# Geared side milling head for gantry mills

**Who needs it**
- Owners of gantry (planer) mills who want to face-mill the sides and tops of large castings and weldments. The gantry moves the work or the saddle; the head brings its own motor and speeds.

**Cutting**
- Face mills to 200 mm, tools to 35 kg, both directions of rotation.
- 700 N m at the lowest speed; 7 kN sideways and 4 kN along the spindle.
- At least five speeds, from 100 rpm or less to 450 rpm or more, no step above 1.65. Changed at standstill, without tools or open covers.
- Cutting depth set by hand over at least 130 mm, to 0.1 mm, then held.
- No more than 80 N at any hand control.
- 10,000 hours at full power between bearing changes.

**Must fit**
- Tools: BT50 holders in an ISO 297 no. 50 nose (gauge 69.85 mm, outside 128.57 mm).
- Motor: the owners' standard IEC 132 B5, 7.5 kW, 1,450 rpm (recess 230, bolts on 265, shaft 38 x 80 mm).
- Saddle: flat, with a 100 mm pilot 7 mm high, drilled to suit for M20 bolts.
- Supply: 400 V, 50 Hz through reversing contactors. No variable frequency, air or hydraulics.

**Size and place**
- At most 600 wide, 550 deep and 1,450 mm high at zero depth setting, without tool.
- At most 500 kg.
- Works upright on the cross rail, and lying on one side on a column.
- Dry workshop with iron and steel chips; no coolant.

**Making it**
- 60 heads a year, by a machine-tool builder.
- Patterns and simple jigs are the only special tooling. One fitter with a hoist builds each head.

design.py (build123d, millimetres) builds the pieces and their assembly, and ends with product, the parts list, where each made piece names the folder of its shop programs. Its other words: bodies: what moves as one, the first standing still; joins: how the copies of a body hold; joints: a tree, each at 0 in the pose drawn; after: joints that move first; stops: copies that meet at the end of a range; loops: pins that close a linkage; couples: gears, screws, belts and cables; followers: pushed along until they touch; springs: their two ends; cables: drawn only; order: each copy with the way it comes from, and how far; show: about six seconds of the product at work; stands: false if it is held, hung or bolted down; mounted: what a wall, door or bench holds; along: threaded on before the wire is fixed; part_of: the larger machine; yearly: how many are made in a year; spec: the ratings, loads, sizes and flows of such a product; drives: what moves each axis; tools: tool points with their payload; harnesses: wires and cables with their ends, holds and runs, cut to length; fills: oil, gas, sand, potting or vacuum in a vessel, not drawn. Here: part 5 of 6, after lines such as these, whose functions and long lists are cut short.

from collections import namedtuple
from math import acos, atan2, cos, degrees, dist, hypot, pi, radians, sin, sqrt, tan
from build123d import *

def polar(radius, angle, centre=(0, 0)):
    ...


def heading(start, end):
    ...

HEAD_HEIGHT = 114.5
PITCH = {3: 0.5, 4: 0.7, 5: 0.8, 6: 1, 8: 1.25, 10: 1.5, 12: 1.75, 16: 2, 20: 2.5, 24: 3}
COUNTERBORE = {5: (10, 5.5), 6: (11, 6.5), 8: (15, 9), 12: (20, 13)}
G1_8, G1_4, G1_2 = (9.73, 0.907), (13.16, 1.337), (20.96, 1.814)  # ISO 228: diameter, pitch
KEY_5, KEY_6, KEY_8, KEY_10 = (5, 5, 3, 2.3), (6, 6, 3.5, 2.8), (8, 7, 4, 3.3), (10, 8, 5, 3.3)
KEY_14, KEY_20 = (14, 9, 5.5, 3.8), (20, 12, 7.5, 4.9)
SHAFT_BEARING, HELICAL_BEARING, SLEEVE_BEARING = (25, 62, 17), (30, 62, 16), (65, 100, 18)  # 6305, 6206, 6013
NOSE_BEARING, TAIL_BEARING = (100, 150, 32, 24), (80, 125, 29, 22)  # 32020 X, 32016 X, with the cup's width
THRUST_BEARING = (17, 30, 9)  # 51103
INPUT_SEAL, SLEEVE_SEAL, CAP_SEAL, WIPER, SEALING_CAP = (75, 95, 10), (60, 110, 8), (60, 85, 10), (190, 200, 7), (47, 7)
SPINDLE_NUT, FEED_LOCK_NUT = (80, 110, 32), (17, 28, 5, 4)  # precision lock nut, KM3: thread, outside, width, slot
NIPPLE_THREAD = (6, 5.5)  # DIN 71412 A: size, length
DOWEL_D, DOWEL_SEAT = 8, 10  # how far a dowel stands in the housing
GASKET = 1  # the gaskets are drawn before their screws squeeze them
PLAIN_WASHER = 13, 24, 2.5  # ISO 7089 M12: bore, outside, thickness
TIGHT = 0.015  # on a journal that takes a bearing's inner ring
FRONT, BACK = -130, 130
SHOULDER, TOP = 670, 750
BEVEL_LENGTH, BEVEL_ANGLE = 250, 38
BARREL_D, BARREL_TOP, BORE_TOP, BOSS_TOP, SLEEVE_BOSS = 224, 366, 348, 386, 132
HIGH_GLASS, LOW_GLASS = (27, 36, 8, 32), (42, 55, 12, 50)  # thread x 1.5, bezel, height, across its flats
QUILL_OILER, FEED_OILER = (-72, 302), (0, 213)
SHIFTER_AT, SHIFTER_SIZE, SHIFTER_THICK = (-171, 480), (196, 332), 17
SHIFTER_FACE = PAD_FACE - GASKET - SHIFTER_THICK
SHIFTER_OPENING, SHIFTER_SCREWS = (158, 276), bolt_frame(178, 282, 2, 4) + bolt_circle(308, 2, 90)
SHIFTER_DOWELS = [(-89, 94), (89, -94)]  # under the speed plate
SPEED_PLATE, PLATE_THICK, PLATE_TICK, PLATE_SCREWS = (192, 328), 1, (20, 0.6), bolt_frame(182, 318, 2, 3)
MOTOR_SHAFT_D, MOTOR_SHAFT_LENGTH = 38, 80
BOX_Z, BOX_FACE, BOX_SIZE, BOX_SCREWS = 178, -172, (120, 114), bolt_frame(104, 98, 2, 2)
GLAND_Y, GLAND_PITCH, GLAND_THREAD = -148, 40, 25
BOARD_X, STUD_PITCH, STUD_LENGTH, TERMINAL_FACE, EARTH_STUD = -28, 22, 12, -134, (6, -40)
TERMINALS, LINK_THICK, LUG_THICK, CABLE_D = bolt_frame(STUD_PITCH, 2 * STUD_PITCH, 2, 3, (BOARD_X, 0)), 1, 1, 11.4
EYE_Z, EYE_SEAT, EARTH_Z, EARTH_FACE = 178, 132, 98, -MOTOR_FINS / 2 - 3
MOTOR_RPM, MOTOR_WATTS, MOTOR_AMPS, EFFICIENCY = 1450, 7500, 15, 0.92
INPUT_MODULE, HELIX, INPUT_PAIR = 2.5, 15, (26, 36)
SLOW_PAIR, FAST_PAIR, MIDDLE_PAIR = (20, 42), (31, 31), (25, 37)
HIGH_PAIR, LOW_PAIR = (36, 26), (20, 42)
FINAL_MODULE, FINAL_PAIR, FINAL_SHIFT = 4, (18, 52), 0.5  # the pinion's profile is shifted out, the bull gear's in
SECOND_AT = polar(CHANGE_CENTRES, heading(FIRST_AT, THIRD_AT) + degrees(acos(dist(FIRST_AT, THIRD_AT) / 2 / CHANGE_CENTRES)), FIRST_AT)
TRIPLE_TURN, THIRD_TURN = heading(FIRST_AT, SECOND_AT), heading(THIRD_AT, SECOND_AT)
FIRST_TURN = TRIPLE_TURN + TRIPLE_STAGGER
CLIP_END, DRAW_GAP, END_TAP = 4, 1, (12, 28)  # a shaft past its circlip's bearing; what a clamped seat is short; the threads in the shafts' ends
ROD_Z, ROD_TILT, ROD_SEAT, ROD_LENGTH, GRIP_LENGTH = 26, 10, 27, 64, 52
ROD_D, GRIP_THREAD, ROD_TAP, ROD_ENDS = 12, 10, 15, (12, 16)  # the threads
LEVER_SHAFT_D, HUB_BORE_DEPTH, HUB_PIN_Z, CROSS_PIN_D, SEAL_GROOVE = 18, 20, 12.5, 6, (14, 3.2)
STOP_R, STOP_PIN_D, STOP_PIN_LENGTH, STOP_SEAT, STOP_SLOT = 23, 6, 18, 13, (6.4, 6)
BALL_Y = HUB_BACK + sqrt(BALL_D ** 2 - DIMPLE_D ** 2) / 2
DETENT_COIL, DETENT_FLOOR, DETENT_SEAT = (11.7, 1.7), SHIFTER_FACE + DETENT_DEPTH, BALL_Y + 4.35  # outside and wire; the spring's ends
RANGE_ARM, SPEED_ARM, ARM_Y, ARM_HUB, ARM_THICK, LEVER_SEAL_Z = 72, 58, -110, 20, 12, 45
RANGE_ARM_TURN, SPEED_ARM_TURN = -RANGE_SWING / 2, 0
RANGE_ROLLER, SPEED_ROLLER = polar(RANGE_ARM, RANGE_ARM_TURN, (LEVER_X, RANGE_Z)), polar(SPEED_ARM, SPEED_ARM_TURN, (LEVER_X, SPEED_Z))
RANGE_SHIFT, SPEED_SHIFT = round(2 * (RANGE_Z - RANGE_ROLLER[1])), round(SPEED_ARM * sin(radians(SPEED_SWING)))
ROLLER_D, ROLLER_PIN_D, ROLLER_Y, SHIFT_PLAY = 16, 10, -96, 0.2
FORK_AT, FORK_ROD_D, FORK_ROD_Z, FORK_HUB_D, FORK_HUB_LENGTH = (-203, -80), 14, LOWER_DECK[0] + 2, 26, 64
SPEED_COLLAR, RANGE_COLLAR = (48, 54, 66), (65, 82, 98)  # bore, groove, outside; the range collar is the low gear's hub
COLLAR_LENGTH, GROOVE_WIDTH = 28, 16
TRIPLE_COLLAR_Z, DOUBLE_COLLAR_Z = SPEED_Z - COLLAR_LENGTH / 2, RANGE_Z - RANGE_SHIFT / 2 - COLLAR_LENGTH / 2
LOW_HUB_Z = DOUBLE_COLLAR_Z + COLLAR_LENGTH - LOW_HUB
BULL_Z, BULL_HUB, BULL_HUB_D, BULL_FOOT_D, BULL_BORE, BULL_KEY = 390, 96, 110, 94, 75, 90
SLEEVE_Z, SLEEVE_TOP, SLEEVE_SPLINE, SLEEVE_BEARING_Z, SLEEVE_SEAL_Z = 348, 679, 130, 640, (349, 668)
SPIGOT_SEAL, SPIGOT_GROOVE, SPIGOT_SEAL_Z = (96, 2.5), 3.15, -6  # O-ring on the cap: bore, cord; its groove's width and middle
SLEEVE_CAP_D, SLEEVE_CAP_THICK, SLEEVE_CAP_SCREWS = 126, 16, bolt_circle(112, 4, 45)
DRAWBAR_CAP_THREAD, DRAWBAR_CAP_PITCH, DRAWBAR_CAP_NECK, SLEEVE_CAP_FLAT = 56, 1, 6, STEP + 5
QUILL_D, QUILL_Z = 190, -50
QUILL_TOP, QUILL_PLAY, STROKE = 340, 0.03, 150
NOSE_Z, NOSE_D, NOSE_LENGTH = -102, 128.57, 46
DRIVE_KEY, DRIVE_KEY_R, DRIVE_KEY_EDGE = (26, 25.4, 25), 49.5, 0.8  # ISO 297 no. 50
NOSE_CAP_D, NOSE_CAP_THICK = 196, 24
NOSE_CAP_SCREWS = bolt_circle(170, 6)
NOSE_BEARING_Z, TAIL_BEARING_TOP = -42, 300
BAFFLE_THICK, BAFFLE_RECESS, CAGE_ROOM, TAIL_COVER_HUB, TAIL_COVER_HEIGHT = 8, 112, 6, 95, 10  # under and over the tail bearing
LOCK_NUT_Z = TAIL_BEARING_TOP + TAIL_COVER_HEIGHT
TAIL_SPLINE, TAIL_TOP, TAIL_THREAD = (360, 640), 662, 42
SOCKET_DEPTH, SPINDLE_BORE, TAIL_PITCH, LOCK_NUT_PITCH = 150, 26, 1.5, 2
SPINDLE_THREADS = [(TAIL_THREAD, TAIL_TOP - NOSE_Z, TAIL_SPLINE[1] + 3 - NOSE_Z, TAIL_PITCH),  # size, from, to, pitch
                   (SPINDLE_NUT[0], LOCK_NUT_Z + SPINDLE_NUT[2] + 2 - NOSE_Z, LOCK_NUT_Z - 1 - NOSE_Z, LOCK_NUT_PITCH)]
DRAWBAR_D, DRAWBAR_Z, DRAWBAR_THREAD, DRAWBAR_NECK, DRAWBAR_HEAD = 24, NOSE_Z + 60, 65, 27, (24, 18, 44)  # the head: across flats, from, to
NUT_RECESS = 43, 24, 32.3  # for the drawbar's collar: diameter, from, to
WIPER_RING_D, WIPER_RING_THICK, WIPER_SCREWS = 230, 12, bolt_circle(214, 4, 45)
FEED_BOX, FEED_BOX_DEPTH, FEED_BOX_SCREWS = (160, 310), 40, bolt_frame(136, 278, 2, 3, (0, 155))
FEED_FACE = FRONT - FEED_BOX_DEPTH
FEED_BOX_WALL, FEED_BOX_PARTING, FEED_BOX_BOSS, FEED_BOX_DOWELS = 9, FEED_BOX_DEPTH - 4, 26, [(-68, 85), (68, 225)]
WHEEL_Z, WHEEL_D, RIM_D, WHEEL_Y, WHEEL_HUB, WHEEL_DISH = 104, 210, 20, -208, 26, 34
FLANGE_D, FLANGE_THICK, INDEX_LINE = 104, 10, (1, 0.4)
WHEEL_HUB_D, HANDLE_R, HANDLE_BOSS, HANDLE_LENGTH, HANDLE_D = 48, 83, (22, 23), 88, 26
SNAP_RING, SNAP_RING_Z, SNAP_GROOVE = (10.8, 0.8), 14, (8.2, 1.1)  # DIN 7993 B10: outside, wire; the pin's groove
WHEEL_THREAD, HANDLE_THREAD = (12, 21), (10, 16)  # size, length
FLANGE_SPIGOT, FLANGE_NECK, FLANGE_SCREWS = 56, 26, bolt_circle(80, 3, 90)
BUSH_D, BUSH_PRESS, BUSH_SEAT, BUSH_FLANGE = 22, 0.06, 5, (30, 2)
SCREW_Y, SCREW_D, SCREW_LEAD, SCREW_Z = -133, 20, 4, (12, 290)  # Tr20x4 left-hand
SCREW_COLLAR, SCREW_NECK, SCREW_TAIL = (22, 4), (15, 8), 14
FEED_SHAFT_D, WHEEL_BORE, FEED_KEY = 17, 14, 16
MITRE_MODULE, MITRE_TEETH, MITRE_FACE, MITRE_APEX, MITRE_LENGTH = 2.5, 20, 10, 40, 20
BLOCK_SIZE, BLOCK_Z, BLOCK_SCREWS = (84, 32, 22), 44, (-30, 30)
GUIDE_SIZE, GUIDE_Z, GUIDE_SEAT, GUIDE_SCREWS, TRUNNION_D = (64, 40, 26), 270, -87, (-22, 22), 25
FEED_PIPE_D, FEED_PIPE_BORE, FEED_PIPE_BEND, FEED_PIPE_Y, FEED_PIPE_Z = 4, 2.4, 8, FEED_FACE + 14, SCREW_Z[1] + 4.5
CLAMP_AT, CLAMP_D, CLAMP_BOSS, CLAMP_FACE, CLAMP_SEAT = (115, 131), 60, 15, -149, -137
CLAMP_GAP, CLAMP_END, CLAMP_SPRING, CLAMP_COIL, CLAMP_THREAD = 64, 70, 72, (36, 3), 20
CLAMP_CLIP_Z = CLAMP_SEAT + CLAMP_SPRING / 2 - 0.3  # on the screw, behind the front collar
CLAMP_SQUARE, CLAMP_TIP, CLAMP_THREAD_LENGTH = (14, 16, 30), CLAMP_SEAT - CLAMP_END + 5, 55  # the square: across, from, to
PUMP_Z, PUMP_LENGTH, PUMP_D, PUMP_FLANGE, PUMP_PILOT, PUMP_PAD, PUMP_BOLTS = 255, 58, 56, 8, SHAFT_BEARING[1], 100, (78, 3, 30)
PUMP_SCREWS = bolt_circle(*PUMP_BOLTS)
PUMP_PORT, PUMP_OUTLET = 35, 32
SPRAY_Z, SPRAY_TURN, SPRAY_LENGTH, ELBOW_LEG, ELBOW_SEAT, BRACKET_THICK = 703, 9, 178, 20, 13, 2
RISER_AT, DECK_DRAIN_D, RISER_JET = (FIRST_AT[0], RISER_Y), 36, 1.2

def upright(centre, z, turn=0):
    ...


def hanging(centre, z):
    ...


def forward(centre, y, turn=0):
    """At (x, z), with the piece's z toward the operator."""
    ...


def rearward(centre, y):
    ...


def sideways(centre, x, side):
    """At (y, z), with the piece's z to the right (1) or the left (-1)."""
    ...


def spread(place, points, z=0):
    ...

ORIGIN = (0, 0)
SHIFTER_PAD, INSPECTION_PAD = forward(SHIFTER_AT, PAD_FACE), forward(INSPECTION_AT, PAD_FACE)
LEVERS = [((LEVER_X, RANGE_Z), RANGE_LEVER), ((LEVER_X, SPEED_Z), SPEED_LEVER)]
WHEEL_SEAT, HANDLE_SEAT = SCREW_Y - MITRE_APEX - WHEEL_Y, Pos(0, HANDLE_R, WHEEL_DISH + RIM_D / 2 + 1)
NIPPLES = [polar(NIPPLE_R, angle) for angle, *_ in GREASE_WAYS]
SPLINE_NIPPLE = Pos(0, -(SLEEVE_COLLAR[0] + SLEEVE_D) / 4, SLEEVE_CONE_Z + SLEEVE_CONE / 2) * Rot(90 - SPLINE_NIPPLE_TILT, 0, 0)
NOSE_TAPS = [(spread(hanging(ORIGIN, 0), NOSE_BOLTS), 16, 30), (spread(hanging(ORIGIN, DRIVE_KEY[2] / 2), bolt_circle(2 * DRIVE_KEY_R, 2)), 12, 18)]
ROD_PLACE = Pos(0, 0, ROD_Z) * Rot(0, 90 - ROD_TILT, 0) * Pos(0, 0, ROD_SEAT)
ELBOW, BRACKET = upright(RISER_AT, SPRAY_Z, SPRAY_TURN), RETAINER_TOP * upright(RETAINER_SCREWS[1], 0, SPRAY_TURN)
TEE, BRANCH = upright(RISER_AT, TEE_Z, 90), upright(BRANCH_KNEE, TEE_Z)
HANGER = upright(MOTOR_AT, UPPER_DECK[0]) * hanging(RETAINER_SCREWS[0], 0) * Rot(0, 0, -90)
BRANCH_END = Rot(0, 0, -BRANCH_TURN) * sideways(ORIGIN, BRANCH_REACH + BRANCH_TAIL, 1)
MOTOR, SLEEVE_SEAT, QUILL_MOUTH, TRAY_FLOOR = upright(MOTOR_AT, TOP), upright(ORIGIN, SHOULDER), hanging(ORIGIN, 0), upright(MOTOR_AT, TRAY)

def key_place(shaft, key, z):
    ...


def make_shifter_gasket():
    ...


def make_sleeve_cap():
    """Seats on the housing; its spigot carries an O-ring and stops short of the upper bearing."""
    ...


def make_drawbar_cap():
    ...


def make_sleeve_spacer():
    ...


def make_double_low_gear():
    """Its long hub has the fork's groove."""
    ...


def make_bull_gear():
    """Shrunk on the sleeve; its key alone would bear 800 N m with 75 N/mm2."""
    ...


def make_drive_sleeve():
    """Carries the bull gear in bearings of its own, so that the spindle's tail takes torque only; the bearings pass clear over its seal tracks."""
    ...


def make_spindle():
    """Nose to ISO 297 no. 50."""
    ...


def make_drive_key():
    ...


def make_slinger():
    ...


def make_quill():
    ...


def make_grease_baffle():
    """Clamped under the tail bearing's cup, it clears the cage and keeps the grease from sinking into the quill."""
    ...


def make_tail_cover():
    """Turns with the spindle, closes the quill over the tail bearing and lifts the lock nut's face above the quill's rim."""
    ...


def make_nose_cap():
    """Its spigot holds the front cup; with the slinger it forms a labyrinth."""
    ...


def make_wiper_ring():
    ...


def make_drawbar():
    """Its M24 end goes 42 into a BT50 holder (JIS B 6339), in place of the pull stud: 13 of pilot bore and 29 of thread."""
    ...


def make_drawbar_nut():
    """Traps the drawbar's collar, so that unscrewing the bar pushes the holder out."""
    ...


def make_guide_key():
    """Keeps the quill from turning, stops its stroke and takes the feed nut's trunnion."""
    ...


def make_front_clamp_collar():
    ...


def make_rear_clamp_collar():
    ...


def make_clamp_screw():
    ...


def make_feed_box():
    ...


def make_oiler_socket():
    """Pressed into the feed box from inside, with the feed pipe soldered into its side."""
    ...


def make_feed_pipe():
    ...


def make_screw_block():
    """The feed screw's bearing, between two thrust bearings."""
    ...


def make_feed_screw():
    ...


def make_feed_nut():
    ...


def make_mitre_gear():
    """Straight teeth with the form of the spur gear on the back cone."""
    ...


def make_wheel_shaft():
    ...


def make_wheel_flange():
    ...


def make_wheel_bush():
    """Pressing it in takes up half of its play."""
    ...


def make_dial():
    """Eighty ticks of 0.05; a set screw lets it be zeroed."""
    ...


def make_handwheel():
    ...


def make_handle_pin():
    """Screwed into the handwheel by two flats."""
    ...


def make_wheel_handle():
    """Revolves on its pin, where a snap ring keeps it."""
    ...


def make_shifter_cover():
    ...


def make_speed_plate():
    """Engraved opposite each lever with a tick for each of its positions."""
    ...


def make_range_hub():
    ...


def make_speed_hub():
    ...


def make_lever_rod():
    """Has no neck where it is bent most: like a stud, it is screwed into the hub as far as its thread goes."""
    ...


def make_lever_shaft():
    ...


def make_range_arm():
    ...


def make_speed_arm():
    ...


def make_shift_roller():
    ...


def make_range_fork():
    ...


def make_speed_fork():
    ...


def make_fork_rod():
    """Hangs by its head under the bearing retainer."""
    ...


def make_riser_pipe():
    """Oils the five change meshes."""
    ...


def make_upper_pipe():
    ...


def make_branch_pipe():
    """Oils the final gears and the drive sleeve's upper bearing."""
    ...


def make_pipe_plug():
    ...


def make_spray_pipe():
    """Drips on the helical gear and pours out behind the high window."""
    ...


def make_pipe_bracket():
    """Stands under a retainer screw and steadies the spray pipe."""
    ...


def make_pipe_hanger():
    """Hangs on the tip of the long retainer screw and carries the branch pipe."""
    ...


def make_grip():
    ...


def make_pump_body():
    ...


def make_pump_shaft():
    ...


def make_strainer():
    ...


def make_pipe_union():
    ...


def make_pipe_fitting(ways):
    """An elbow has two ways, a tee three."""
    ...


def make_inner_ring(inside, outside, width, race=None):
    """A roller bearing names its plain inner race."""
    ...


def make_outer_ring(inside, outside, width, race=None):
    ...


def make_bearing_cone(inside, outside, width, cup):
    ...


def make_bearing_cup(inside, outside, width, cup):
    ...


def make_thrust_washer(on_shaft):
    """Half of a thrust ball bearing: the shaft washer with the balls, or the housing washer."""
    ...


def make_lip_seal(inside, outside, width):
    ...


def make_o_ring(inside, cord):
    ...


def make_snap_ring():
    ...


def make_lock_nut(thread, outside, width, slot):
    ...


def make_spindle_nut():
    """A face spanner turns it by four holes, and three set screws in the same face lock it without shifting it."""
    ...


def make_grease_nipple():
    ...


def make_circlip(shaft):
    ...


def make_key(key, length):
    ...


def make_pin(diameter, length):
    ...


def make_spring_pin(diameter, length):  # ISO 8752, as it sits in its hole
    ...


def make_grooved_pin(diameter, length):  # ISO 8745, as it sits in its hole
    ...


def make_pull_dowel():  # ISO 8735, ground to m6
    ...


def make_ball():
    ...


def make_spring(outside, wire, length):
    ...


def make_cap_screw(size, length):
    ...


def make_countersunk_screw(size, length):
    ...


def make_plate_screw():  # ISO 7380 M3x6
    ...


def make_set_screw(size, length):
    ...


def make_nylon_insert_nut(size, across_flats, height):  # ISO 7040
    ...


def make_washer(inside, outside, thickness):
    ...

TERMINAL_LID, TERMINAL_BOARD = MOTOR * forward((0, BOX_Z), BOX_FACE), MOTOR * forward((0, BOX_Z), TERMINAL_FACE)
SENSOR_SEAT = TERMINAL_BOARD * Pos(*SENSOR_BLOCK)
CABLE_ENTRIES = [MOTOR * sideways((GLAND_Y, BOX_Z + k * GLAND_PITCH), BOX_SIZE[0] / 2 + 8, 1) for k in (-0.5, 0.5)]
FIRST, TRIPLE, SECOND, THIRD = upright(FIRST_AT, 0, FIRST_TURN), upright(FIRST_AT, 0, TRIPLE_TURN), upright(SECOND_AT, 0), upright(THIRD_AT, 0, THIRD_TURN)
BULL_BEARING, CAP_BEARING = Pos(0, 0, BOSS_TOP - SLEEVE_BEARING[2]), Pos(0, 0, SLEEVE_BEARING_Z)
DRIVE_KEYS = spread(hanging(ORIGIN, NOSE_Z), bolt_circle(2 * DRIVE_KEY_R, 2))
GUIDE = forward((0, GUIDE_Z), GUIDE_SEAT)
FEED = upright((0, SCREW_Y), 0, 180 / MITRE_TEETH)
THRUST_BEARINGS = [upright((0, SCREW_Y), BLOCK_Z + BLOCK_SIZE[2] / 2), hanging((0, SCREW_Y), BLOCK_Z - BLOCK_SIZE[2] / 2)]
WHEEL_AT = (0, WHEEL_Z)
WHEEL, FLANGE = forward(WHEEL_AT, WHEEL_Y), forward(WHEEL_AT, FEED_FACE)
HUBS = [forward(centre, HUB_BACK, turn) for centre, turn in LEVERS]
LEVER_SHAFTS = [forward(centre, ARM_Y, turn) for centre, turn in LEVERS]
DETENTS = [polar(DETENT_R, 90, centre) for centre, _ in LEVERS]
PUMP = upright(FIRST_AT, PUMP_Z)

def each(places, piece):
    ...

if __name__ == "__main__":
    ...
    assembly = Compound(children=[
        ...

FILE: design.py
        THIRD * Pos(0, 0, LOW_HUB_Z) * make_double_low_gear(),  # Double low gear-1
        THIRD * Pos(0, 0, DOUBLE_COLLAR_Z + COLLAR_LENGTH) * make_circlip(RANGE_COLLAR[0]),  # Range circlip-1

        Pos(0, 0, SLEEVE_Z) * make_drive_sleeve(),  # Drive sleeve-1
        Pos(0, 0, BOSS_TOP) * make_sleeve_spacer(),  # Sleeve spacer-1
        Pos(0, 0, BULL_Z) * make_bull_gear(),  # Bull gear-1
        key_place(BULL_BORE, KEY_20, BULL_Z + BULL_HUB / 2) * make_key(KEY_20, BULL_KEY),  # Bull key-1
        BULL_BEARING * make_inner_ring(*SLEEVE_BEARING),  # Bull bearing inner-1
        BULL_BEARING * make_outer_ring(*SLEEVE_BEARING),  # Bull bearing outer-1
        CAP_BEARING * make_inner_ring(*SLEEVE_BEARING),  # Sleeve bearing inner-1
        CAP_BEARING * make_outer_ring(*SLEEVE_BEARING),  # Sleeve bearing outer-1
        *each([BULL_BEARING * hanging(ORIGIN, 0), CAP_BEARING * Pos(0, 0, SLEEVE_BEARING[2])], make_circlip(SLEEVE_BEARING[0])),  # Sleeve circlip
        Pos(0, 0, SLEEVE_SEAL_Z[0]) * make_lip_seal(*SLEEVE_SEAL),  # Sleeve seal-1
        hanging(ORIGIN, SLEEVE_SEAL_Z[1] + CAP_SEAL[2]) * make_lip_seal(*CAP_SEAL),  # Cap seal-1
        SLEEVE_SEAT * Pos(0, 0, SPIGOT_SEAL_Z) * make_o_ring(*SPIGOT_SEAL),  # Spigot seal-1
        SLEEVE_SEAT * make_sleeve_cap(),  # Sleeve cap-1
        *each(spread(Pos(0, 0, SHOULDER), SLEEVE_CAP_SCREWS, SLEEVE_CAP_THICK - COUNTERBORE[5][1]), make_cap_screw(5, 20)),  # Sleeve cap screw
        Pos(0, 0, SHOULDER + SLEEVE_CAP_THICK) * make_drawbar_cap(),  # Drawbar cap-1

        Pos(0, 0, QUILL_Z) * make_quill(),  # Quill-1
        Pos(0, 0, NOSE_Z) * make_spindle(),  # Spindle-1
        Pos(0, 0, NOSE_Z + NOSE_LENGTH) * make_slinger(),  # Slinger-1
        Pos(0, 0, NOSE_BEARING_Z) * make_bearing_cone(*NOSE_BEARING),  # Nose bearing cone-1
        Pos(0, 0, NOSE_BEARING_Z) * make_bearing_cup(*NOSE_BEARING),  # Nose bearing cup-1
        hanging(ORIGIN, TAIL_BEARING_TOP) * make_bearing_cone(*TAIL_BEARING),  # Tail bearing cone-1
        hanging(ORIGIN, TAIL_BEARING_TOP) * make_bearing_cup(*TAIL_BEARING),  # Tail bearing cup-1
        Pos(0, 0, TAIL_BEARING_TOP - TAIL_BEARING[2] - BAFFLE_THICK) * make_grease_baffle(),  # Grease baffle-1
        Pos(0, 0, TAIL_BEARING_TOP) * make_tail_cover(),  # Tail cover-1
        Pos(0, 0, LOCK_NUT_Z) * make_spindle_nut(),  # Spindle lock nut-1
        *each([hanging(nipple, QUILL_Z) for nipple in NIPPLES] + [Pos(0, 0, SLEEVE_Z) * SPLINE_NIPPLE], make_grease_nipple()),  # Grease nipple
        Pos(0, 0, QUILL_Z) * make_nose_cap(),  # Nose cap-1
        *each(spread(hanging(ORIGIN, QUILL_Z), NOSE_CAP_SCREWS, NOSE_CAP_THICK - COUNTERBORE[8][1]), make_cap_screw(8, 30)),  # Nose cap screw
        *each(DRIVE_KEYS, make_drive_key()),  # Drive key
        *each([key * Pos(0, 0, DRIVE_KEY[2] / 2 - COUNTERBORE[12][1]) for key in DRIVE_KEYS], make_cap_screw(12, 25)),  # Drive key screw
        Pos(0, 0, TAIL_TOP) * make_drawbar(),  # Drawbar-1
        Pos(0, 0, TAIL_SPLINE[1]) * make_drawbar_nut(),  # Drawbar nut-1
        hanging(ORIGIN, 0) * make_lip_seal(*WIPER),  # Quill wiper-1
        hanging(ORIGIN, 0) * make_wiper_ring(),  # Wiper ring-1
        *each(spread(hanging(ORIGIN, 0), WIPER_SCREWS, WIPER_RING_THICK), make_countersunk_screw(6, 20)),  # Wiper screw
        GUIDE * make_guide_key(),  # Guide key-1
        *each([GUIDE * Pos(x, 0, GUIDE_SIZE[2] - COUNTERBORE[8][1]) for x in GUIDE_SCREWS], make_cap_screw(8, 30)),  # Guide key screw

        forward(CLAMP_AT, 0) * make_front_clamp_collar(),  # Front clamp collar-1
        forward(CLAMP_AT, 0) * make_rear_clamp_collar(),  # Rear clamp collar-1
        forward(CLAMP_AT, CLAMP_SPRING / 2) * make_spring(*CLAMP_COIL, CLAMP_SPRING),  # Clamp spring-1
        forward(CLAMP_AT, CLAMP_SEAT) * make_clamp_screw(),  # Clamp screw-1
        forward(CLAMP_AT, CLAMP_SEAT) * hanging(ORIGIN, CLAMP_CLIP_Z) * make_circlip(CLAMP_THREAD),  # Clamp circlip-1

        forward(ORIGIN, FRONT) * make_feed_box(),  # Feed box-1
        forward(FEED_OILER, FEED_FACE) * make_oiler_socket(),  # Oiler socket-1
        Pos(FEED_OILER[0], FEED_PIPE_Y, FEED_PIPE_Z) * make_feed_pipe(),  # Feed pipe-1
        *each(spread(forward(ORIGIN, FRONT), FEED_BOX_DOWELS, -DOWEL_SEAT), make_pin(DOWEL_D, 2 * DOWEL_SEAT)),  # Feed box dowel
        *each(spread(forward(ORIGIN, FEED_FACE), FEED_BOX_SCREWS, -COUNTERBORE[8][1]), make_cap_screw(8, 45)),  # Feed box screw
        Pos(0, SCREW_Y, BLOCK_Z) * make_screw_block(),  # Screw block-1
        *each([rearward((x, BLOCK_Z), SCREW_Y + BLOCK_SIZE[1] / 2 - COUNTERBORE[8][1]) for x in BLOCK_SCREWS], make_cap_screw(8, 35)),  # Block screw
        FEED * Pos(0, 0, SCREW_Z[0]) * make_feed_screw(),  # Feed screw-1
        Pos(0, SCREW_Y, GUIDE_Z) * make_feed_nut(),  # Feed nut-1
        *each(THRUST_BEARINGS, make_thrust_washer(True)),  # Thrust shaft washer
        *each(THRUST_BEARINGS, make_thrust_washer(False)),  # Thrust housing washer
        *each([THRUST_BEARINGS[1] * Pos(0, 0, THRUST_BEARING[2] + k * FEED_LOCK_NUT[2]) for k in (0, 1)], make_lock_nut(*FEED_LOCK_NUT)),  # Feed lock nut
        *each([FEED * Pos(0, 0, WHEEL_Z - MITRE_APEX), rearward(WHEEL_AT, SCREW_Y - MITRE_APEX)], make_mitre_gear()),  # Mitre gear
        FEED * key_place(FEED_SHAFT_D, KEY_5, WHEEL_Z - MITRE_APEX + MITRE_LENGTH / 2) * make_key(KEY_5, FEED_KEY),  # Feed key-1
        forward(WHEEL_AT, SCREW_Y - MITRE_APEX) * key_place(FEED_SHAFT_D, KEY_5, -MITRE_LENGTH / 2) * make_key(KEY_5, FEED_KEY),  # Feed key-2
        WHEEL * key_place(WHEEL_BORE, KEY_5, WHEEL_HUB / 2) * make_key(KEY_5, FEED_KEY),  # Feed key-3
        forward(WHEEL_AT, SCREW_Y - MITRE_APEX) * make_wheel_shaft(),  # Wheel shaft-1
        FLANGE * make_wheel_flange(),  # Wheel flange-1
        FLANGE * Pos(0, 0, BUSH_SEAT) * make_wheel_bush(),  # Wheel bush-1
        *each(spread(FLANGE, FLANGE_SCREWS, FLANGE_THICK - COUNTERBORE[6][1]), make_cap_screw(6, 12)),  # Flange screw
        FLANGE * Pos(0, 0, FLANGE_THICK) * make_dial(),  # Dial-1
        WHEEL * forward((0, -6), -FEED_SHAFT_D / 2 - 16) * make_set_screw(5, 16),  # Dial screw-1
        WHEEL * make_handwheel(),  # Handwheel-1
        WHEEL * HANDLE_SEAT * make_handle_pin(),  # Handle pin-1
        WHEEL * HANDLE_SEAT * Pos(0, 0, SNAP_RING_Z) * make_snap_ring(),  # Snap ring-1
        WHEEL * HANDLE_SEAT * make_wheel_handle(),  # Wheel handle-1
        WHEEL * Pos(0, 0, WHEEL_HUB) * make_washer(*PLAIN_WASHER),  # Wheel washer-1
        WHEEL * Pos(0, 0, WHEEL_HUB + PLAIN_WASHER[2]) * make_nylon_insert_nut(12, 18, 10.8),  # Wheel nut-1

        SHIFTER_PAD * make_shifter_gasket(),  # Shifter gasket-1
        SHIFTER_PAD * Pos(0, 0, GASKET) * make_shifter_cover(),  # Shifter cover-1
        *each(spread(SHIFTER_PAD, SHIFTER_DOWELS, -DOWEL_SEAT), make_pull_dowel()),  # Shifter dowel
        *each(spread(forward(SHIFTER_AT, SHIFTER_FACE), SHIFTER_SCREWS, -COUNTERBORE[6][1]), make_cap_screw(6, 20)),  # Shifter screw
        forward(SHIFTER_AT, SHIFTER_FACE) * make_speed_plate(),  # Speed plate-1
        *each(spread(forward(SHIFTER_AT, SHIFTER_FACE), PLATE_SCREWS, PLATE_THICK), make_plate_screw()),  # Plate screw
        *each(LEVER_SHAFTS, make_lever_shaft()),  # Lever shaft
        *each([shaft * Pos(0, 0, LEVER_SEAL_Z) for shaft in LEVER_SHAFTS], make_o_ring(14, 2.5)),  # Lever seal
        forward(LEVERS[0][0], ARM_Y, RANGE_ARM_TURN) * make_range_arm(),  # Range arm-1
        forward(LEVERS[1][0], ARM_Y, SPEED_ARM_TURN) * make_speed_arm(),  # Speed arm-1
        *each([shaft * forward((0, ARM_HUB / 2), 16) for shaft in LEVER_SHAFTS], make_spring_pin(CROSS_PIN_D, 32)),  # Arm pin
        *each([forward(roller, ROLLER_Y) for roller in (RANGE_ROLLER, SPEED_ROLLER)], make_grooved_pin(ROLLER_PIN_D, ROLLER_Y - ARM_Y + ARM_THICK)),  # Roller pin
        *each([forward(roller, ROLLER_Y) for roller in (RANGE_ROLLER, SPEED_ROLLER)], make_shift_roller()),  # Shift roller
        upright(FORK_AT, FORK_ROD_Z) * make_fork_rod(),  # Fork rod-1
        upright(FORK_AT, DOUBLE_COLLAR_Z + COLLAR_LENGTH / 2) * make_range_fork(),  # Range fork-1
        upright(FORK_AT, TRIPLE_COLLAR_Z + COLLAR_LENGTH / 2) * make_speed_fork(),  # Speed fork-1
        HUBS[0] * make_range_hub(),  # Range hub-1
        HUBS[1] * make_speed_hub(),  # Speed hub-1
        *each([hub * forward((0, HUB_PIN_Z), 27.5) for hub in HUBS], make_spring_pin(CROSS_PIN_D, 55)),  # Hub pin
        *each([hub * ROD_PLACE for hub in HUBS], make_lever_rod()),  # Lever rod
        *each([hub * ROD_PLACE * Pos(0, 0, ROD_LENGTH) for hub in HUBS], make_grip()),  # Grip
        *each([forward(polar(STOP_R, 270, centre), SHIFTER_FACE + STOP_SEAT - 1) for centre, _ in LEVERS], make_pin(STOP_PIN_D + TIGHT, STOP_PIN_LENGTH)),  # Stop pin
        *each([forward(detent, DETENT_FLOOR) for detent in DETENTS], make_spring(*DETENT_COIL, DETENT_FLOOR - DETENT_SEAT)),  # Detent spring
        *each([forward(detent, BALL_Y) for detent in DETENTS], make_ball()),  # Detent ball

        PUMP * make_pump_body(),  # Pump body-1
        FIRST * Pos(0, 0, PUMP_Z) * make_pump_shaft(),  # Pump shaft-1
        *each([PUMP * hanging(screw, -PUMP_FLANGE) for screw in PUMP_SCREWS], make_cap_screw(6, 20)),  # Pump screw
        PUMP * Pos(0, 0, -PUMP_LENGTH) * make_strainer(),  # Strainer-1
        PUMP * rearward((0, -PUMP_PORT), PUMP_OUTLET) * make_pipe_union(),  # Pipe union-1
        upright(RISER_AT, PUMP_Z - PUMP_PORT) * make_riser_pipe(),  # Riser pipe-1
        TEE * make_pipe_fitting(3),  # Pipe tee-1
        BRANCH * make_branch_pipe(),  # Branch pipe-1
        BRANCH * BRANCH_END * make_pipe_plug(),  # Pipe plug-1
        HANGER * make_pipe_hanger(),  # Pipe hanger-1
        HANGER * Pos(0, 0, BRACKET_THICK) * make_nylon_insert_nut(8, 13, 6.8),  # Hanger nut-1
        TEE * Pos(0, 0, ELBOW_SEAT) * make_upper_pipe(),  # Upper pipe-1
        ELBOW * make_pipe_fitting(2),  # Pipe elbow-1
        ELBOW * forward(ORIGIN, -ELBOW_SEAT) * make_spray_pipe(),  # Spray pipe-1
        BRACKET * make_pipe_bracket(),  # Pipe bracket-1
    ]).locate(Pos(0, 0, HEAD_HEIGHT))


def point(x, y, z):
    return [x, y, z + HEAD_HEIGHT]


def copies(name, count, first=1):
    return [f"{name}-{k}" for k in range(first, first + count)]


def thread(male, size, start, end, pitch=None):
    """From start to end, each a point or a height on the piece's axis."""
    start, end = ([0, 0, p] if isinstance(p, (int, float)) else list(p) for p in (start, end))
    return {"male": male, "d": size, "pitch": pitch or PITCH[size], "from": start, "to": end}


def tapped(places, size, depth, pitch=None):
    return [thread(False, size, place.position, (place * Pos(0, 0, -depth)).position, pitch) for place in places]


def made(material, finish, *names, **more):
    return {name: {"folder": name.lower().replace(" ", "_"), "material": material, "finish": finish, **more} for name in names}


def bought(what, *names, **more):
    return {name: {"bought": what, **more} for name in names}


def put(what, way, travel, **more):
    return {"put": [what] if isinstance(what, str) else what, "from": list(way), "travel": travel, **more}


def led(what, *path):
    return {"put": [what], "path": [list(move) for move in path]}


def group(name, first, *steps):
    return {"group": name, "steps": [{"put": [first] if isinstance(first, str) else first}, *steps]}


def bearing(name, k):
    return [f"{name} bearing inner-{k}", f"{name} bearing outer-{k}"]


def joint(name, kind, on, at, axis, **more):
    return {"name": name, "type": kind, "on": on, "moves": name, "at": point(*at), "axis": list(axis), **more}


def cable_entry(k, gland, jacket):
    """The ends and the hold of one of the gantry's cables, whose jacket reaches so far into the box."""
    outside, grip, inside = (point(*(CABLE_ENTRIES[k] * Pos(0, 0, z)).position) for z in (16, 2, -jacket))
    return ({"gantry": {"by": "open", "at": outside, "out": [-1, 0, 0]}, "jacket": {"by": "strip", "at": inside, "along": [-1, 0, 0]}},
            {"gland": {"by": gland, "at": grip, "along": [-1, 0, 0]}})


def unmeshed(centre, distance):
    return (*polar(distance, heading(SECOND_AT, centre)), 0)


GREEN = "#5f9f63 paint"
UP, DOWN, FORE, AFT = (0, 0, 1), (0, 0, -1), (0, -1, 0), (0, 1, 0)
SUMP_WAY = (-sin(radians(BEVEL_ANGLE)), 0, -cos(radians(BEVEL_ANGLE)))
THROUGH_SUMP = [[0, 0, -120], [-55, 0, 0], [0, 0, -200]]
FIRST_WAY, TRIPLE_WAY, THIRD_WAY = ((*polar(1, turn), 0) for turn in (FIRST_TURN, TRIPLE_TURN, THIRD_TURN))
STEEL, RUBBER = {"material": "steel", "finish": "steel"}, {"material": "rubber NBR", "finish": "black rubber"}
CLIP, BRASS = {"material": "spring steel", "finish": "blackened steel", "flexible": True}, {"material": "brass", "finish": "brass"}
MOTOR_NAME = "three-phase motor IEC 132M B5, 400 V 7.5 kW 1450 rpm, IP55, located 6308 at the drive end, with PTC thermistors in the winding"
PUMP_NAME = "reversible gerotor oil pump 2.5 cm3 a turn, shaft-driven"
# The levers stand at the top speed; the others are 339, 239, 173, 117 and 82 rpm.
REDUCTION = INPUT_PAIR[1] / INPUT_PAIR[0] * FAST_PAIR[1] / FAST_PAIR[0] * HIGH_PAIR[1] / HIGH_PAIR[0] * FINAL_PAIR[1] / FINAL_PAIR[0]
SPINDLE_TORQUE = MOTOR_WATTS / (MOTOR_RPM * pi / 30) * REDUCTION * EFFICIENCY
WHEEL_TURNS, QUILL_CLAMP = 360 * STROKE / SCREW_LEAD, ["Front clamp collar-1", "Quill-1"]
RANGE_TRAVEL, SPEED_TRAVEL = [-SHIFT_PLAY, RANGE_SHIFT + SHIFT_PLAY], [-SPEED_SHIFT - SHIFT_PLAY, SPEED_SHIFT + SHIFT_PLAY]
CORES = [("U", "brown", 62), ("V", "black", 68), ("W", "grey", 82), ("PE", "green-yellow", 46)]  # net, colour, length out of the jacket
SENSOR_CORES = [("TP1", "white"), ("TP2", "red")]
(SUPPLY_ENDS, SUPPLY_HOLDS), (SENSOR_ENDS, SENSOR_HOLDS) = cable_entry(0, "Cable gland-1", 16), cable_entry(1, "Control gland-1", 24)

product = {
    "name": "Six-speed side milling head for a gantry mill",
    "yearly": 60,
    "part_of": "gantry milling machine",
    "stands": False,
    "mounted": ["Housing-1"],
    "pieces": {
        **made("cast iron GJL-300", GREEN, "Housing", inside="#b5482f paint"),
        **made("cast iron", GREEN, "Top cover", "Shifter cover", "Feed box"),
        **made("cast iron", GREEN, "Sleeve cap", threads=[thread(False, DRAWBAR_CAP_THREAD, SLEEVE_CAP_THICK, SLEEVE_CAP_THICK - DRAWBAR_CAP_NECK, DRAWBAR_CAP_PITCH)]),
        **made("cast iron", "chrome", "Handwheel", threads=tapped([HANDLE_SEAT], HANDLE_THREAD[0], HANDLE_BOSS[1])),
        **made("cast iron", "cast iron", "Screw block", "Range fork", "Speed fork"),
        **made("mild steel S235", GREEN, "Inspection cover", "Sump cover", "Rear cover"),
        **made("mild steel S235", "blackened steel", "Bearing retainer", "Pipe bracket", "Pipe hanger", "Wiper ring"),
        **made("rubber NBR", "black rubber", "Inspection gasket", "Sump gasket", "Rear gasket", "Shifter gasket"),
        **made("aluminium 5052-H32", "aluminium", "Speed plate", "Name label", "Origin label", "Glove label", "Caution label"),
        **made("case-hardening steel 20MnCr5", "steel", "Input shaft", "Helical gear", "Slow gear", "Fast gear", "Middle gear", "High range gear", "Second shaft",
               "Triple hub", "Triple fast gear", "Triple middle gear", "Double hub", "Double low gear", "Shift collar", "Final pinion", "Bull gear"),
        **made("alloy steel 42CrMo4", "steel", "First shaft", "Third shaft", "Drive sleeve"),
        **made("alloy steel 42CrMo4", "steel", "Spindle",
               threads=[*(thread(True, *size) for size in SPINDLE_THREADS), *(hole for holes in NOSE_TAPS for hole in tapped(*holes))]),
        **made("alloy steel 42CrMo4", "blackened steel", "Drive key"),
        **made("alloy steel 42CrMo4", "blackened steel", "Drawbar", threads=[thread(True, DRAWBAR_D, DRAWBAR_Z - TAIL_TOP, DRAWBAR_Z - TAIL_TOP + DRAWBAR_THREAD)]),
        **made("alloy steel 42CrMo4", "blackened steel", "Clamp screw", threads=[thread(True, CLAMP_THREAD, CLAMP_TIP, CLAMP_TIP + CLAMP_THREAD_LENGTH)]),
        **made("steel C45", "steel", "Quill", "Slinger", "Grease baffle", "Tail cover", "Guide key", "Helical spacer", "Lower spacer", "Sleeve spacer",
               "Mitre gear", "Lever shaft", "Fork rod", "Front clamp collar"),
        **made("steel C45", "steel", "Rear clamp collar", threads=[thread(False, CLAMP_THREAD, -CLAMP_SPRING / 2, -CLAMP_END)]),
        **made("steel C45", "steel", "Feed screw", threads=[thread(True, FEED_SHAFT_D, 0, SCREW_TAIL, 1)]),
        **made("steel C45", "steel", "Wheel shaft"),
        **made("steel C45", "blackened steel", "Nose cap", "Range arm", "Speed arm", "Wheel flange"),
        **made("steel C45", "blackened steel", "Drawbar nut", threads=[thread(False, TAIL_THREAD, 0, NUT_RECESS[1], TAIL_PITCH)]),
        **made("steel C45", "blackened steel", "Drawbar cap", threads=[thread(True, DRAWBAR_CAP_THREAD, 0, -DRAWBAR_CAP_NECK, DRAWBAR_CAP_PITCH)]),
        **made("free-cutting steel 11SMnPb30", "chrome", "Dial", "Wheel handle"),
        **made("steel C45", "chrome", "Range hub", "Speed hub", threads=tapped([ROD_PLACE], ROD_D, ROD_TAP)),
        **made("steel C45", "chrome", "Lever rod", threads=[thread(True, ROD_D, 0, -ROD_ENDS[0]), thread(True, GRIP_THREAD, ROD_LENGTH, ROD_LENGTH + ROD_ENDS[1])]),
        **made("steel C45", "chrome", "Handle pin", threads=[thread(True, HANDLE_THREAD[0], 0, -HANDLE_THREAD[1])]),
        **made("bronze CuSn12", "bronze", "Wheel bush", "Shift roller"),
        **made("bronze CuAl10", "bronze", "Feed nut"),
        **made("copper", "copper", "Riser pipe", "Upper pipe", "Branch pipe", "Spray pipe", "Feed pipe"),
        **made("brass C360", "brass", "Pipe plug", "Oiler socket"),
        **made("spring steel", "steel", "Detent spring", "Clamp spring"),

        **bought(MOTOR_NAME, "Motor case", material="cast iron", finish=GREEN, grams=68000,
                 threads=tapped(spread(MOTOR.inverse() * TERMINAL_LID, BOX_SCREWS), 5, 12) + tapped([sideways((0, EYE_Z), -EYE_SEAT, -1)], 8, 16)
                 + tapped([MOTOR.inverse() * entry for entry in CABLE_ENTRIES], GLAND_THREAD, 11, 1.5) + tapped([forward((0, EARTH_Z), EARTH_FACE)], 5, 12)
                 + tapped([MOTOR.inverse() * SENSOR_SEAT], 3, 8)
                 + [thread(True, 5, (x, TERMINAL_FACE - STUD_LENGTH, BOX_Z + z), (x, TERMINAL_FACE, BOX_Z + z)) for x, z in TERMINALS + [EARTH_STUD]]),
        **bought(MOTOR_NAME, "Motor shaft", **STEEL, grams=1100, threads=tapped([hanging(ORIGIN, -MOTOR_SHAFT_LENGTH)], *END_TAP)),
        # Lid, links, thermistor block and eye bolt come with the motor, and are listed apart
        **bought("terminal box lid, frame 132", "Terminal lid", material="cast iron", finish=GREEN, grams=680),
        **bought("terminal link for M5 studs, 22 apart", "Terminal link", **BRASS, grams=2.5),
        **bought("screw terminal block, 2 ways, 2.5 mm2", "Sensor block", material="nylon PA66", finish="white plastic", grams=4),
        **bought("screw terminal block, 2 ways, 2.5 mm2", "Sensor terminal", **BRASS, grams=1.3),
        **bought("DIN 580 M8 eye bolt", "Eye bolt", material="steel", finish=GREEN, grams=60, threads=[thread(True, 8, 0, -13)]),
        **bought("cable gland M25x1.5", "Cable gland", material="brass", finish=GREEN, grams=60, threads=[thread(True, GLAND_THREAD, 0, -8, 1.5)]),
        **bought("cable gland M25x1.5 with reducing seal", "Control gland", material="brass", finish=GREEN, grams=60, threads=[thread(True, GLAND_THREAD, 0, -8, 1.5)]),
        **bought(PUMP_NAME, "Pump body", material="cast iron", finish="cast iron", grams=1100,
                 threads=tapped([hanging(ORIGIN, -PUMP_LENGTH)], G1_4[0], 13, G1_4[1]) + tapped([rearward((0, -PUMP_PORT), PUMP_OUTLET)], G1_8[0], 9, G1_8[1])),
        **bought(PUMP_NAME, "Pump shaft", **STEEL, grams=35),
        **bought("suction strainer G1/4, 100 mesh", "Strainer", **STEEL, grams=110, threads=[thread(True, G1_4[0], 0, 11, G1_4[1])]),
        **bought("compression union G1/8 for 8 mm tube", "Pipe union", **BRASS, grams=25, threads=[thread(True, G1_8[0], 0, -8, G1_8[1])]),
        **bought("compression elbow for 8 mm tube", "Pipe elbow", **BRASS, grams=35),
        **bought("compression tee for 8 mm tube", "Pipe tee", **BRASS, grams=45),
        **bought("filler plug G1/2 with breather and seal", "Filler plug", **BRASS, grams=90, threads=[thread(True, G1_2[0], 0, -13, G1_2[1])]),
        **bought("magnetic drain plug G1/2 with seal", "Drain plug", **STEEL, grams=70, threads=[thread(True, G1_2[0], 0, -12, G1_2[1])]),
        **bought("oil sight glass M27x1.5 with seal", "Flow window ring", material="aluminium", finish="aluminium", grams=20, threads=[thread(True, HIGH_GLASS[0], 0, -12, 1.5)]),
        **bought("oil sight glass M27x1.5 with seal", "Flow window pane", material="glass", finish="clear", grams=3),
        **bought("oil sight glass M42x1.5 with seal", "Level window ring", material="aluminium", finish="aluminium", grams=55, threads=[thread(True, LOW_GLASS[0], 0, -12, 1.5)]),
        **bought("oil sight glass M42x1.5 with seal", "Level window pane", material="glass", finish="clear", grams=8),
        **bought("press-in ball oiler 8", "Oiler", **BRASS, grams=3),
        **bought("grease nipple DIN 71412 A M6", "Grease nipple", material="steel", finish="zinc steel", grams=3, threads=[thread(True, NIPPLE_THREAD[0], 0, -NIPPLE_THREAD[1])]),
        **bought("tapered grip M10 x 52", "Grip", material="bakelite", finish="black plastic", grams=18, threads=[thread(False, GRIP_THREAD, 0, 20)]),
        # The bearings of the gear shafts have C3 clearance.
        **bought("BEARING 6305", "Shaft bearing inner", "Shaft bearing outer"),
        **bought("BEARING 6206", "Helical bearing inner", "Helical bearing outer"),
        **bought("BEARING 6306", "Upper bearing inner", "Upper bearing outer"),
        **bought("cylindrical roller bearing NU 2206 E, 30x62x20", "Pinion bearing inner", **STEEL, grams=62),
        **bought("cylindrical roller bearing NU 2206 E, 30x62x20", "Pinion bearing outer", **STEEL, grams=198),
        **bought("BEARING 6013", "Sleeve bearing inner", "Sleeve bearing outer"),
        **bought("ball bearing 6013-2RS, 65x100x18, greased for life", "Bull bearing inner", **STEEL, grams=140),
        **bought("ball bearing 6013-2RS, 65x100x18, greased for life", "Bull bearing outer", **STEEL, grams=310),
        **bought("taper roller bearing 32020 X P5, 100x150x32", "Nose bearing cone", **STEEL, grams=1350),
        **bought("taper roller bearing 32020 X P5, 100x150x32", "Nose bearing cup", **STEEL, grams=570),
        **bought("taper roller bearing 32016 X P5, 80x125x29", "Tail bearing cone", **STEEL, grams=890),
        **bought("taper roller bearing 32016 X P5, 80x125x29", "Tail bearing cup", **STEEL, grams=390),
        **bought("thrust ball bearing 51103, 17x30x9", "Thrust shaft washer", **STEEL, grams=16),
        **bought("thrust ball bearing 51103, 17x30x9", "Thrust housing washer", **STEEL, grams=9),
        **bought("shaft seal DIN 3760 75x95x10", "Input seal", **RUBBER, grams=45),
        **bought("shaft seal DIN 3760 60x110x8", "Sleeve seal", **RUBBER, grams=80),  # packed with grease, a second barrier under the sealed bearing
        **bought("shaft seal DIN 3760 60x85x10", "Cap seal", **RUBBER, grams=40),
        **bought("wiper seal 190x200x7", "Quill wiper", **RUBBER, grams=25),
        **bought("sealing cap 47x7, NBR on a steel core", "Sealing cap", **RUBBER, grams=2),
        **bought("sealing cap 47x7, NBR on a steel core", "Cap core", **STEEL, grams=18),
        **bought("ORING 225x3", "Cover seal", **RUBBER),
        **bought("ORING 96x2.5", "Spigot seal", **RUBBER),
        **bought("ORING 14x2.5", "Lever seal", **RUBBER),
        **bought("precision lock nut M80x2, 110 x 32, with three axial locking screws", "Spindle lock nut", **STEEL, grams=1100,
                 threads=[thread(False, SPINDLE_NUT[0], 0, SPINDLE_NUT[2], LOCK_NUT_PITCH)]),
        **bought("lock nut KM3 M17x1", "Feed lock nut", **STEEL, grams=13, threads=[thread(False, FEED_LOCK_NUT[0], 0, FEED_LOCK_NUT[2], 1)]),
        **bought("round wire snap ring DIN 7993 B10", "Snap ring", **CLIP, grams=0.1),
        **bought("circlip DIN 471 20x1.2", "Clamp circlip", **CLIP, grams=1.3),
        **bought("circlip DIN 471 48x1.75", "Collar circlip", **CLIP, grams=8),
        **bought("circlip DIN 471 65x2.5", "Sleeve circlip", "Range circlip", **CLIP, grams=20),
        **bought("circlip DIN 471 30x1.5", "Upper circlip", "Helical circlip", **CLIP, grams=3.3),
        **bought("E-clip DIN 6799 30", "Pinion circlip", **CLIP, grams=16),
        **bought("circlip DIN 471 25x1.2", "Foot circlip", **CLIP, grams=2),
        **bought("parallel key DIN 6885 A 20x12x90", "Bull key", **STEEL, grams=161),
        **bought("parallel key DIN 6885 A 14x9x90", "Gear key", **STEEL, grams=86),
        **bought("parallel key DIN 6885 A 10x8x70", "Motor key", **STEEL, grams=43),
        **bought("parallel key DIN 6885 A 6x6x36", "Triple key", **STEEL, grams=10),
        **bought("parallel key DIN 6885 A 8x7x36", "Helical key", **STEEL, grams=15),
        **bought("parallel key DIN 6885 A 8x7x50", "Double key", **STEEL, grams=21),
        **bought("parallel key DIN 6885 A 5x5x16", "Feed key", **STEEL, grams=3),
        **bought("ISO10642 M6x20", "Inspection screw", "Sump screw", "Wiper screw", finish="blackened steel"),
        **bought("ISO10642 M6x16", "Rear screw", finish="blackened steel"),
        **bought("ISO4762 M3x20", "Sensor block screw"),
        **bought("ISO4762 M5x10", "Earth screw", finish=GREEN),
        **bought("ISO4762 M5x16", "Lid screw"),
        **bought("ISO7380 M3x6", "Plate screw", finish="zinc steel"),
        **bought("ISO4762 M6x12", "Flange screw"),
        **bought("ISO4762 M5x20", "Sleeve cap screw"),
        **bought("ISO4762 M6x20", "Top cover screw", "Shifter screw", "Pump screw"),
        **bought("ISO4762 M8x20", "Retainer screw"),
        **bought("ISO4762 M8x30", "Nose cap screw", "Guide key screw"),
        **bought("ISO4762 M8x35", "Block screw"),
        **bought("ISO4762 M8x45", "Feed box screw", finish="blackened steel"),
        **bought("ISO4762 M12x25", "Drive key screw"),
        **bought("ISO4762 M12x30", "End screw"),
        **bought("ISO4017 M8x45", "Hanger screw", finish="blackened steel"),
        **bought("ISO4017 M12x30", "Motor bolt", "Input screw", finish="blackened steel"),
        **bought("ISO7089 M12", "Motor washer", "Wheel washer"),
        **bought("sealing washer DIN 7603 A 6x10x1", "Sealing washer", material="copper", finish="copper", grams=0.4),
        **bought("heavy washer DIN 6340 13x35x5", "End washer", "Input washer", **STEEL, grams=32),
        **bought("ISO4032 M5", "Terminal nut", finish="brass"),
        **bought("ISO7040 M8", "Hanger nut"),
        **bought("ISO7040 M12", "Wheel nut"),
        **bought("ISO4026 M5x16", "Dial screw"),
        **bought("slotted spring pin ISO 8752 6x32", "Arm pin", material="spring steel", finish="blackened steel", grams=4.4),
        **bought("slotted spring pin ISO 8752 6x55", "Hub pin", material="spring steel", finish="blackened steel", grams=7.5),
        **bought("hardened dowel pin ISO 8734 6 m6 x 18", "Stop pin", material="bearing steel 100Cr6", finish="steel", grams=4),
        **bought("ISO2338 8x20", "Feed box dowel"),
        **bought("dowel pin with pulling thread ISO 8735 8 m6 x 28", "Shifter dowel", **STEEL, grams=10),
        **bought("grooved pin ISO 8745 10x26", "Roller pin", **STEEL, grams=16),
        **bought("BALL 12", "Detent ball"),
    },
    # The slackened dial turns on its shaft, the shift rollers turn on their pins, and the rear clamp collar floats by 0.5
    "bodies": {
        "frame": ["Housing-1"],
        "quill": ["Quill-1", "Nose cap-1", *copies("Nose cap screw", 6), "Nose bearing cup-1", "Tail bearing cup-1", "Grease baffle-1", *copies("Grease nipple", 2),
                  "Guide key-1", *copies("Guide key screw", 2), "Feed nut-1"],
        "spindle": ["Spindle-1", "Slinger-1", "Nose bearing cone-1", "Tail bearing cone-1", "Tail cover-1", "Spindle lock nut-1", *copies("Drive key", 2),
                    *copies("Drive key screw", 2), "Drawbar nut-1"],
        "drawbar": ["Drawbar-1"],
        "drive sleeve": ["Drive sleeve-1", "Sleeve spacer-1", "Bull gear-1", "Bull key-1", "Bull bearing inner-1", "Sleeve bearing inner-1", *copies("Sleeve circlip", 2),
                         "Grease nipple-3"],
        "third shaft": ["Third shaft-1", "Final pinion-1", "Pinion circlip-1", "Pinion bearing inner-1", "Upper bearing inner-2", "Upper circlip-2", "End washer-2", "End screw-2"],
        "double cluster": ["Double hub-1", *copies("Double key", 2), "Double low gear-1", "Range circlip-1"],
        "second shaft": ["Second shaft-1", *copies("Gear key", 2), "Lower spacer-1", "Slow gear-1", "Fast gear-1", "Middle gear-1", "High range gear-1",
                         "Shaft bearing inner-2", "Upper bearing inner-1", "Upper circlip-1", "End washer-1", "End screw-1"],
        "first shaft": ["First shaft-1", "Helical spacer-1", "Helical key-1", "Helical gear-1", "Helical circlip-1", "Shaft bearing inner-1", "Helical bearing inner-1",
                        "Foot circlip-1", "Pump shaft-1"],
        "triple cluster": ["Triple hub-1", *copies("Triple key", 2), "Triple fast gear-1", "Triple middle gear-1", "Shift collar-1", "Collar circlip-1"],
        "input shaft": ["Input shaft-1", "Sealing cap-1", "Cap core-1", "Input washer-1", "Input screw-1", "Motor shaft-1", "Motor key-1"],
        "wheel handle": ["Wheel handle-1", "Snap ring-1"],
        "handwheel": ["Handwheel-1", "Handle pin-1", "Wheel washer-1", "Wheel nut-1", "Dial-1", "Dial screw-1", "Wheel shaft-1", "Mitre gear-2", "Feed key-2", "Feed key-3"],
        "feed screw": ["Feed screw-1", "Mitre gear-1", "Feed key-1", *copies("Thrust shaft washer", 2), *copies("Feed lock nut", 2)],
        "clamp": ["Clamp screw-1", "Clamp circlip-1"], "clamp collar": ["Front clamp collar-1"],
        **{f"{name.lower()} lever": [f"{name} hub-1", f"{name} arm-1", *(f"{piece}-{k}" for piece in ("Lever shaft", "Lever seal", "Arm pin", "Roller pin", "Shift roller", "Hub pin", "Lever rod", "Grip"))]
           for k, name in ((1, "Range"), (2, "Speed"))},
        "range fork": ["Range fork-1"], "speed fork": ["Speed fork-1"],
        "range detent": ["Detent ball-1"], "speed detent": ["Detent ball-2"],
    },
    # Thread locker secures the screws inside the housing and feed box and on quill and spindle, the drawbar nut, the handle pin, lever rods and grips
    "joins": [
        *[[f"{label} label-1", "Housing-1", "glue"] for label in ("Name", "Origin", "Glove", "Caution")],
        *[[copy, "Housing-1", "press"] for copy in ("Pinion bearing outer-1", "Sleeve seal-1", "Oiler-1")],
        *[[copy, "Housing-1", "press"] for copy in (*copies("Shifter dowel", 2), *copies("Feed box dowel", 2))],
        *[[f"{name} bearing inner-{k}", f"{shaft} shaft-1", "press"]
          for name, shafts in (("Shaft", ("First", "Second")), ("Helical", ("First",)), ("Upper", ("Second", "Third")), ("Pinion", ("Third",)))
          for k, shaft in enumerate(shafts, 1)],
        ["Input seal-1", "Top cover-1", "press"], ["Sealing cap-1", "Input shaft-1", "press"],
        *[[copy, "Drive sleeve-1", "press"] for copy in ("Bull gear-1", "Bull bearing inner-1", "Sleeve bearing inner-1")],
        *[[f"{place} bearing {ring}-1", seat, "press"] for place in ("Nose", "Tail") for ring, seat in (("cone", "Spindle-1"), ("cup", "Quill-1"))],
        *[[copy, "Triple hub-1", "press"] for copy in ("Triple fast gear-1", "Triple middle gear-1", "Shift collar-1")],
        ["Double low gear-1", "Double hub-1", "press"],
        *[[f"{pin} pin-{k}", seat, "press"] for k, name in ((1, "Range"), (2, "Speed"))
          for pin, seat in (("Arm", f"{name} arm-1"), ("Roller", f"{name} arm-1"), ("Hub", f"{name} hub-1"), ("Stop", "Shifter cover-1"))],
        ["Cap seal-1", "Sleeve cap-1", "press"], ["Wheel bush-1", "Wheel flange-1", "press"],
        *[[f"{pipe} pipe-1", f"Pipe {fitting}-1", "crimp"]  # each fitting's nut closes an olive on the pipe, and can be undone
          for pipe, fitting in (("Riser", "union"), ("Riser", "tee"), ("Branch", "tee"), ("Upper", "tee"), ("Upper", "elbow"), ("Spray", "elbow"))],
        ["Pipe plug-1", "Branch pipe-1", "solder"],
        ["Feed pipe-1", "Oiler socket-1", "solder"], ["Oiler-2", "Oiler socket-1", "press"], ["Oiler socket-1", "Feed box-1", "press"],
    ],
